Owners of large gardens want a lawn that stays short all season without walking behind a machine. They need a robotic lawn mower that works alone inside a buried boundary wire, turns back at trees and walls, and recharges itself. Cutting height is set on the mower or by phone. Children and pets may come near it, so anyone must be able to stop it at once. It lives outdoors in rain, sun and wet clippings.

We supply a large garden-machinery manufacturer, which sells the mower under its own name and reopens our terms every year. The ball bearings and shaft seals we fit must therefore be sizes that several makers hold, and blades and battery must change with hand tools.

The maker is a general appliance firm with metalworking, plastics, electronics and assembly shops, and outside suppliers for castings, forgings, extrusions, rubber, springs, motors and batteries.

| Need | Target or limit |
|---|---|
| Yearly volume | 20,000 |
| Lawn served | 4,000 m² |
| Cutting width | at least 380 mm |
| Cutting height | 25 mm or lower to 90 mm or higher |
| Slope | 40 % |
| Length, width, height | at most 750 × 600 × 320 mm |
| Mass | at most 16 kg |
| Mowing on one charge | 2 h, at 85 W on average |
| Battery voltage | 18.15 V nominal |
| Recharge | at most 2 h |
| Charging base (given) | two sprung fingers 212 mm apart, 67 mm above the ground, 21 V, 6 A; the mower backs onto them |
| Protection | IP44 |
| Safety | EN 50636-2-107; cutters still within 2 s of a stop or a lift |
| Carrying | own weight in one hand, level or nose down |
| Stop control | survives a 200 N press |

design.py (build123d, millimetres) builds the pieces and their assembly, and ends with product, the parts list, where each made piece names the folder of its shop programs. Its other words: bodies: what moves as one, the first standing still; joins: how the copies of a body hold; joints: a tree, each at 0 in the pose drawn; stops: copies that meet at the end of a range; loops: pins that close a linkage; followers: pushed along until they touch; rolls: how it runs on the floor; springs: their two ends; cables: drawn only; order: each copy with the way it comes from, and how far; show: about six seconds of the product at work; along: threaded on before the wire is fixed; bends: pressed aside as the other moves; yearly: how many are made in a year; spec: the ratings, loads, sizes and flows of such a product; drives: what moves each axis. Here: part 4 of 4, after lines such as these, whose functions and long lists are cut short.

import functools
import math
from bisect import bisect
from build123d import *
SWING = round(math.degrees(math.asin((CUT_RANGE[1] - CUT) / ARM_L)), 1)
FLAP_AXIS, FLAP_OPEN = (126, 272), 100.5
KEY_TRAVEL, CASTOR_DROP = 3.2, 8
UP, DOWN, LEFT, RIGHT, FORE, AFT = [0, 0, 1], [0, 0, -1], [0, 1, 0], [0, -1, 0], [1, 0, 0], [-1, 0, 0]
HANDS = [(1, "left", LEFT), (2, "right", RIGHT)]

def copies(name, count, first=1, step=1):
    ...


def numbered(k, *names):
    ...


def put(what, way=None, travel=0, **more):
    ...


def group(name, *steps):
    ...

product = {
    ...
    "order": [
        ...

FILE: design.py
        group("handle", put("Handle-1"), put("Grip switch-1", DOWN, 40), put(numbered(1, "Stop switch", "Stop switch plunger"), UP, 20), put(copies("Key spring", 2), UP, 20), put("Stop key-1", UP, 25), put(copies("Key washer", 2), DOWN, 45),
              put(copies("Key screw", 2), DOWN, 55)),
        group("screen", put("Touchscreen-1"), put("Screen gasket-1", UP, 10), put(copies("Screen pad", 2), DOWN, 10)),
        group("lid", put("Lid-1"), put("Vent-1", UP, 15), put(numbered(1, "Main switch", "Main switch rocker"), UP, 50), put("Aerial-1", DOWN, 70), put(copies("Aerial screw", 2), DOWN, 70), put("@screen", DOWN, 70), put(["Display board-1", "Sensor board-1"], DOWN, 60),
              put([*copies("Display board screw", 6), *copies("Sensor board screw", 4)], DOWN, 65), put(copies("Leg gasket", 2), UP, 60), put("@handle", UP, 75), put(copies("Handle screw", 2), DOWN, 40), put("Flap-1", UP, 30),
              *[put(f"Flap pin-{k}", way, 85) for k, _, way in HANDS]),
        put("Lid seal-1", UP, 20), put("@lid", UP, 30), put(copies("Lid screw", 12), UP, 105),
        group("shell", put("Hood-1"), put(copies("Hood insert", 4), DOWN, 100), put("Bump magnet-1", DOWN, 100), put("Badge-1", FORE, 25), put("Bumper-1", DOWN, 150), put(copies("Shell washer", 2), DOWN, 130),
              put(copies("Shell screw", 8), DOWN, 220), *[put(numbered(k, "Mount foot", "Mount rubber", "Mount head"), DOWN, 180) for k in range(1, 5)]),
        put("@shell", UP, 240), put(copies("Mount screw", 4), DOWN, 195),

        # The wheel is injected round its core, and the tyre round the wheel, each in its own mould
        *[step for k, hand, way in HANDS for step in (
            group(f"{hand} wheel", put(f"Wheel core-{k}"), put(f"Wheel-{k}", way, 45), put(f"Tyre-{k}", in_place="poured")),
            put(f"@{hand} wheel", way, 125), put(f"Wheel washer-{k}", way, 85), put(f"Wheel screw-{k}", way, 95), put(f"Hub cap-{k}", way, 85))],
        group("battery", put("Battery-1"), put(copies("Battery pad", 2), DOWN, 15)),
        put("@battery", DOWN, 115), put("Cover gasket-1", DOWN, 70), put("Battery cover-1", DOWN, 60), put(copies("Cover screw", 4), DOWN, 65), put("Hatch-1", DOWN, 60),
    ],
    "show": [
        {"move": {"flap": FLAP_OPEN, "float": 0}, "seconds": 0.6}, {"move": {"flap": 0, "height": SWING, "float": 0}, "seconds": 0.7}, {"move": {"height": -SWING, "float": 0, "left disc": 720, "right disc": -720}, "seconds": 1.1},
        {"move": {"roll": 450, "left disc": 2880, "right disc": -2880}, "seconds": 2, "steady": True}, {"move": {"bump": -7}, "seconds": 0.2},
        {"move": {"bump": 0, "roll": 250, "castor swivel.turn": 180, "height": 0, "float": 0, "left disc": 3960, "right disc": -3960}, "seconds": 1.2}, {"move": {"stop key": KEY_TRAVEL}, "seconds": 0.3},
    ],
    "spec": {"size": [660, 530, 285], "grams": 14000, "volts": 18.15, "watts": 85, "ip": 44, "run_hours": 2,
             "loads": [{"on": "Handle-1", "newtons": 411, "way": way} for way in (UP, AFT)] + [{"on": "Stop key-1", "newtons": 200, "way": DOWN}]},
}
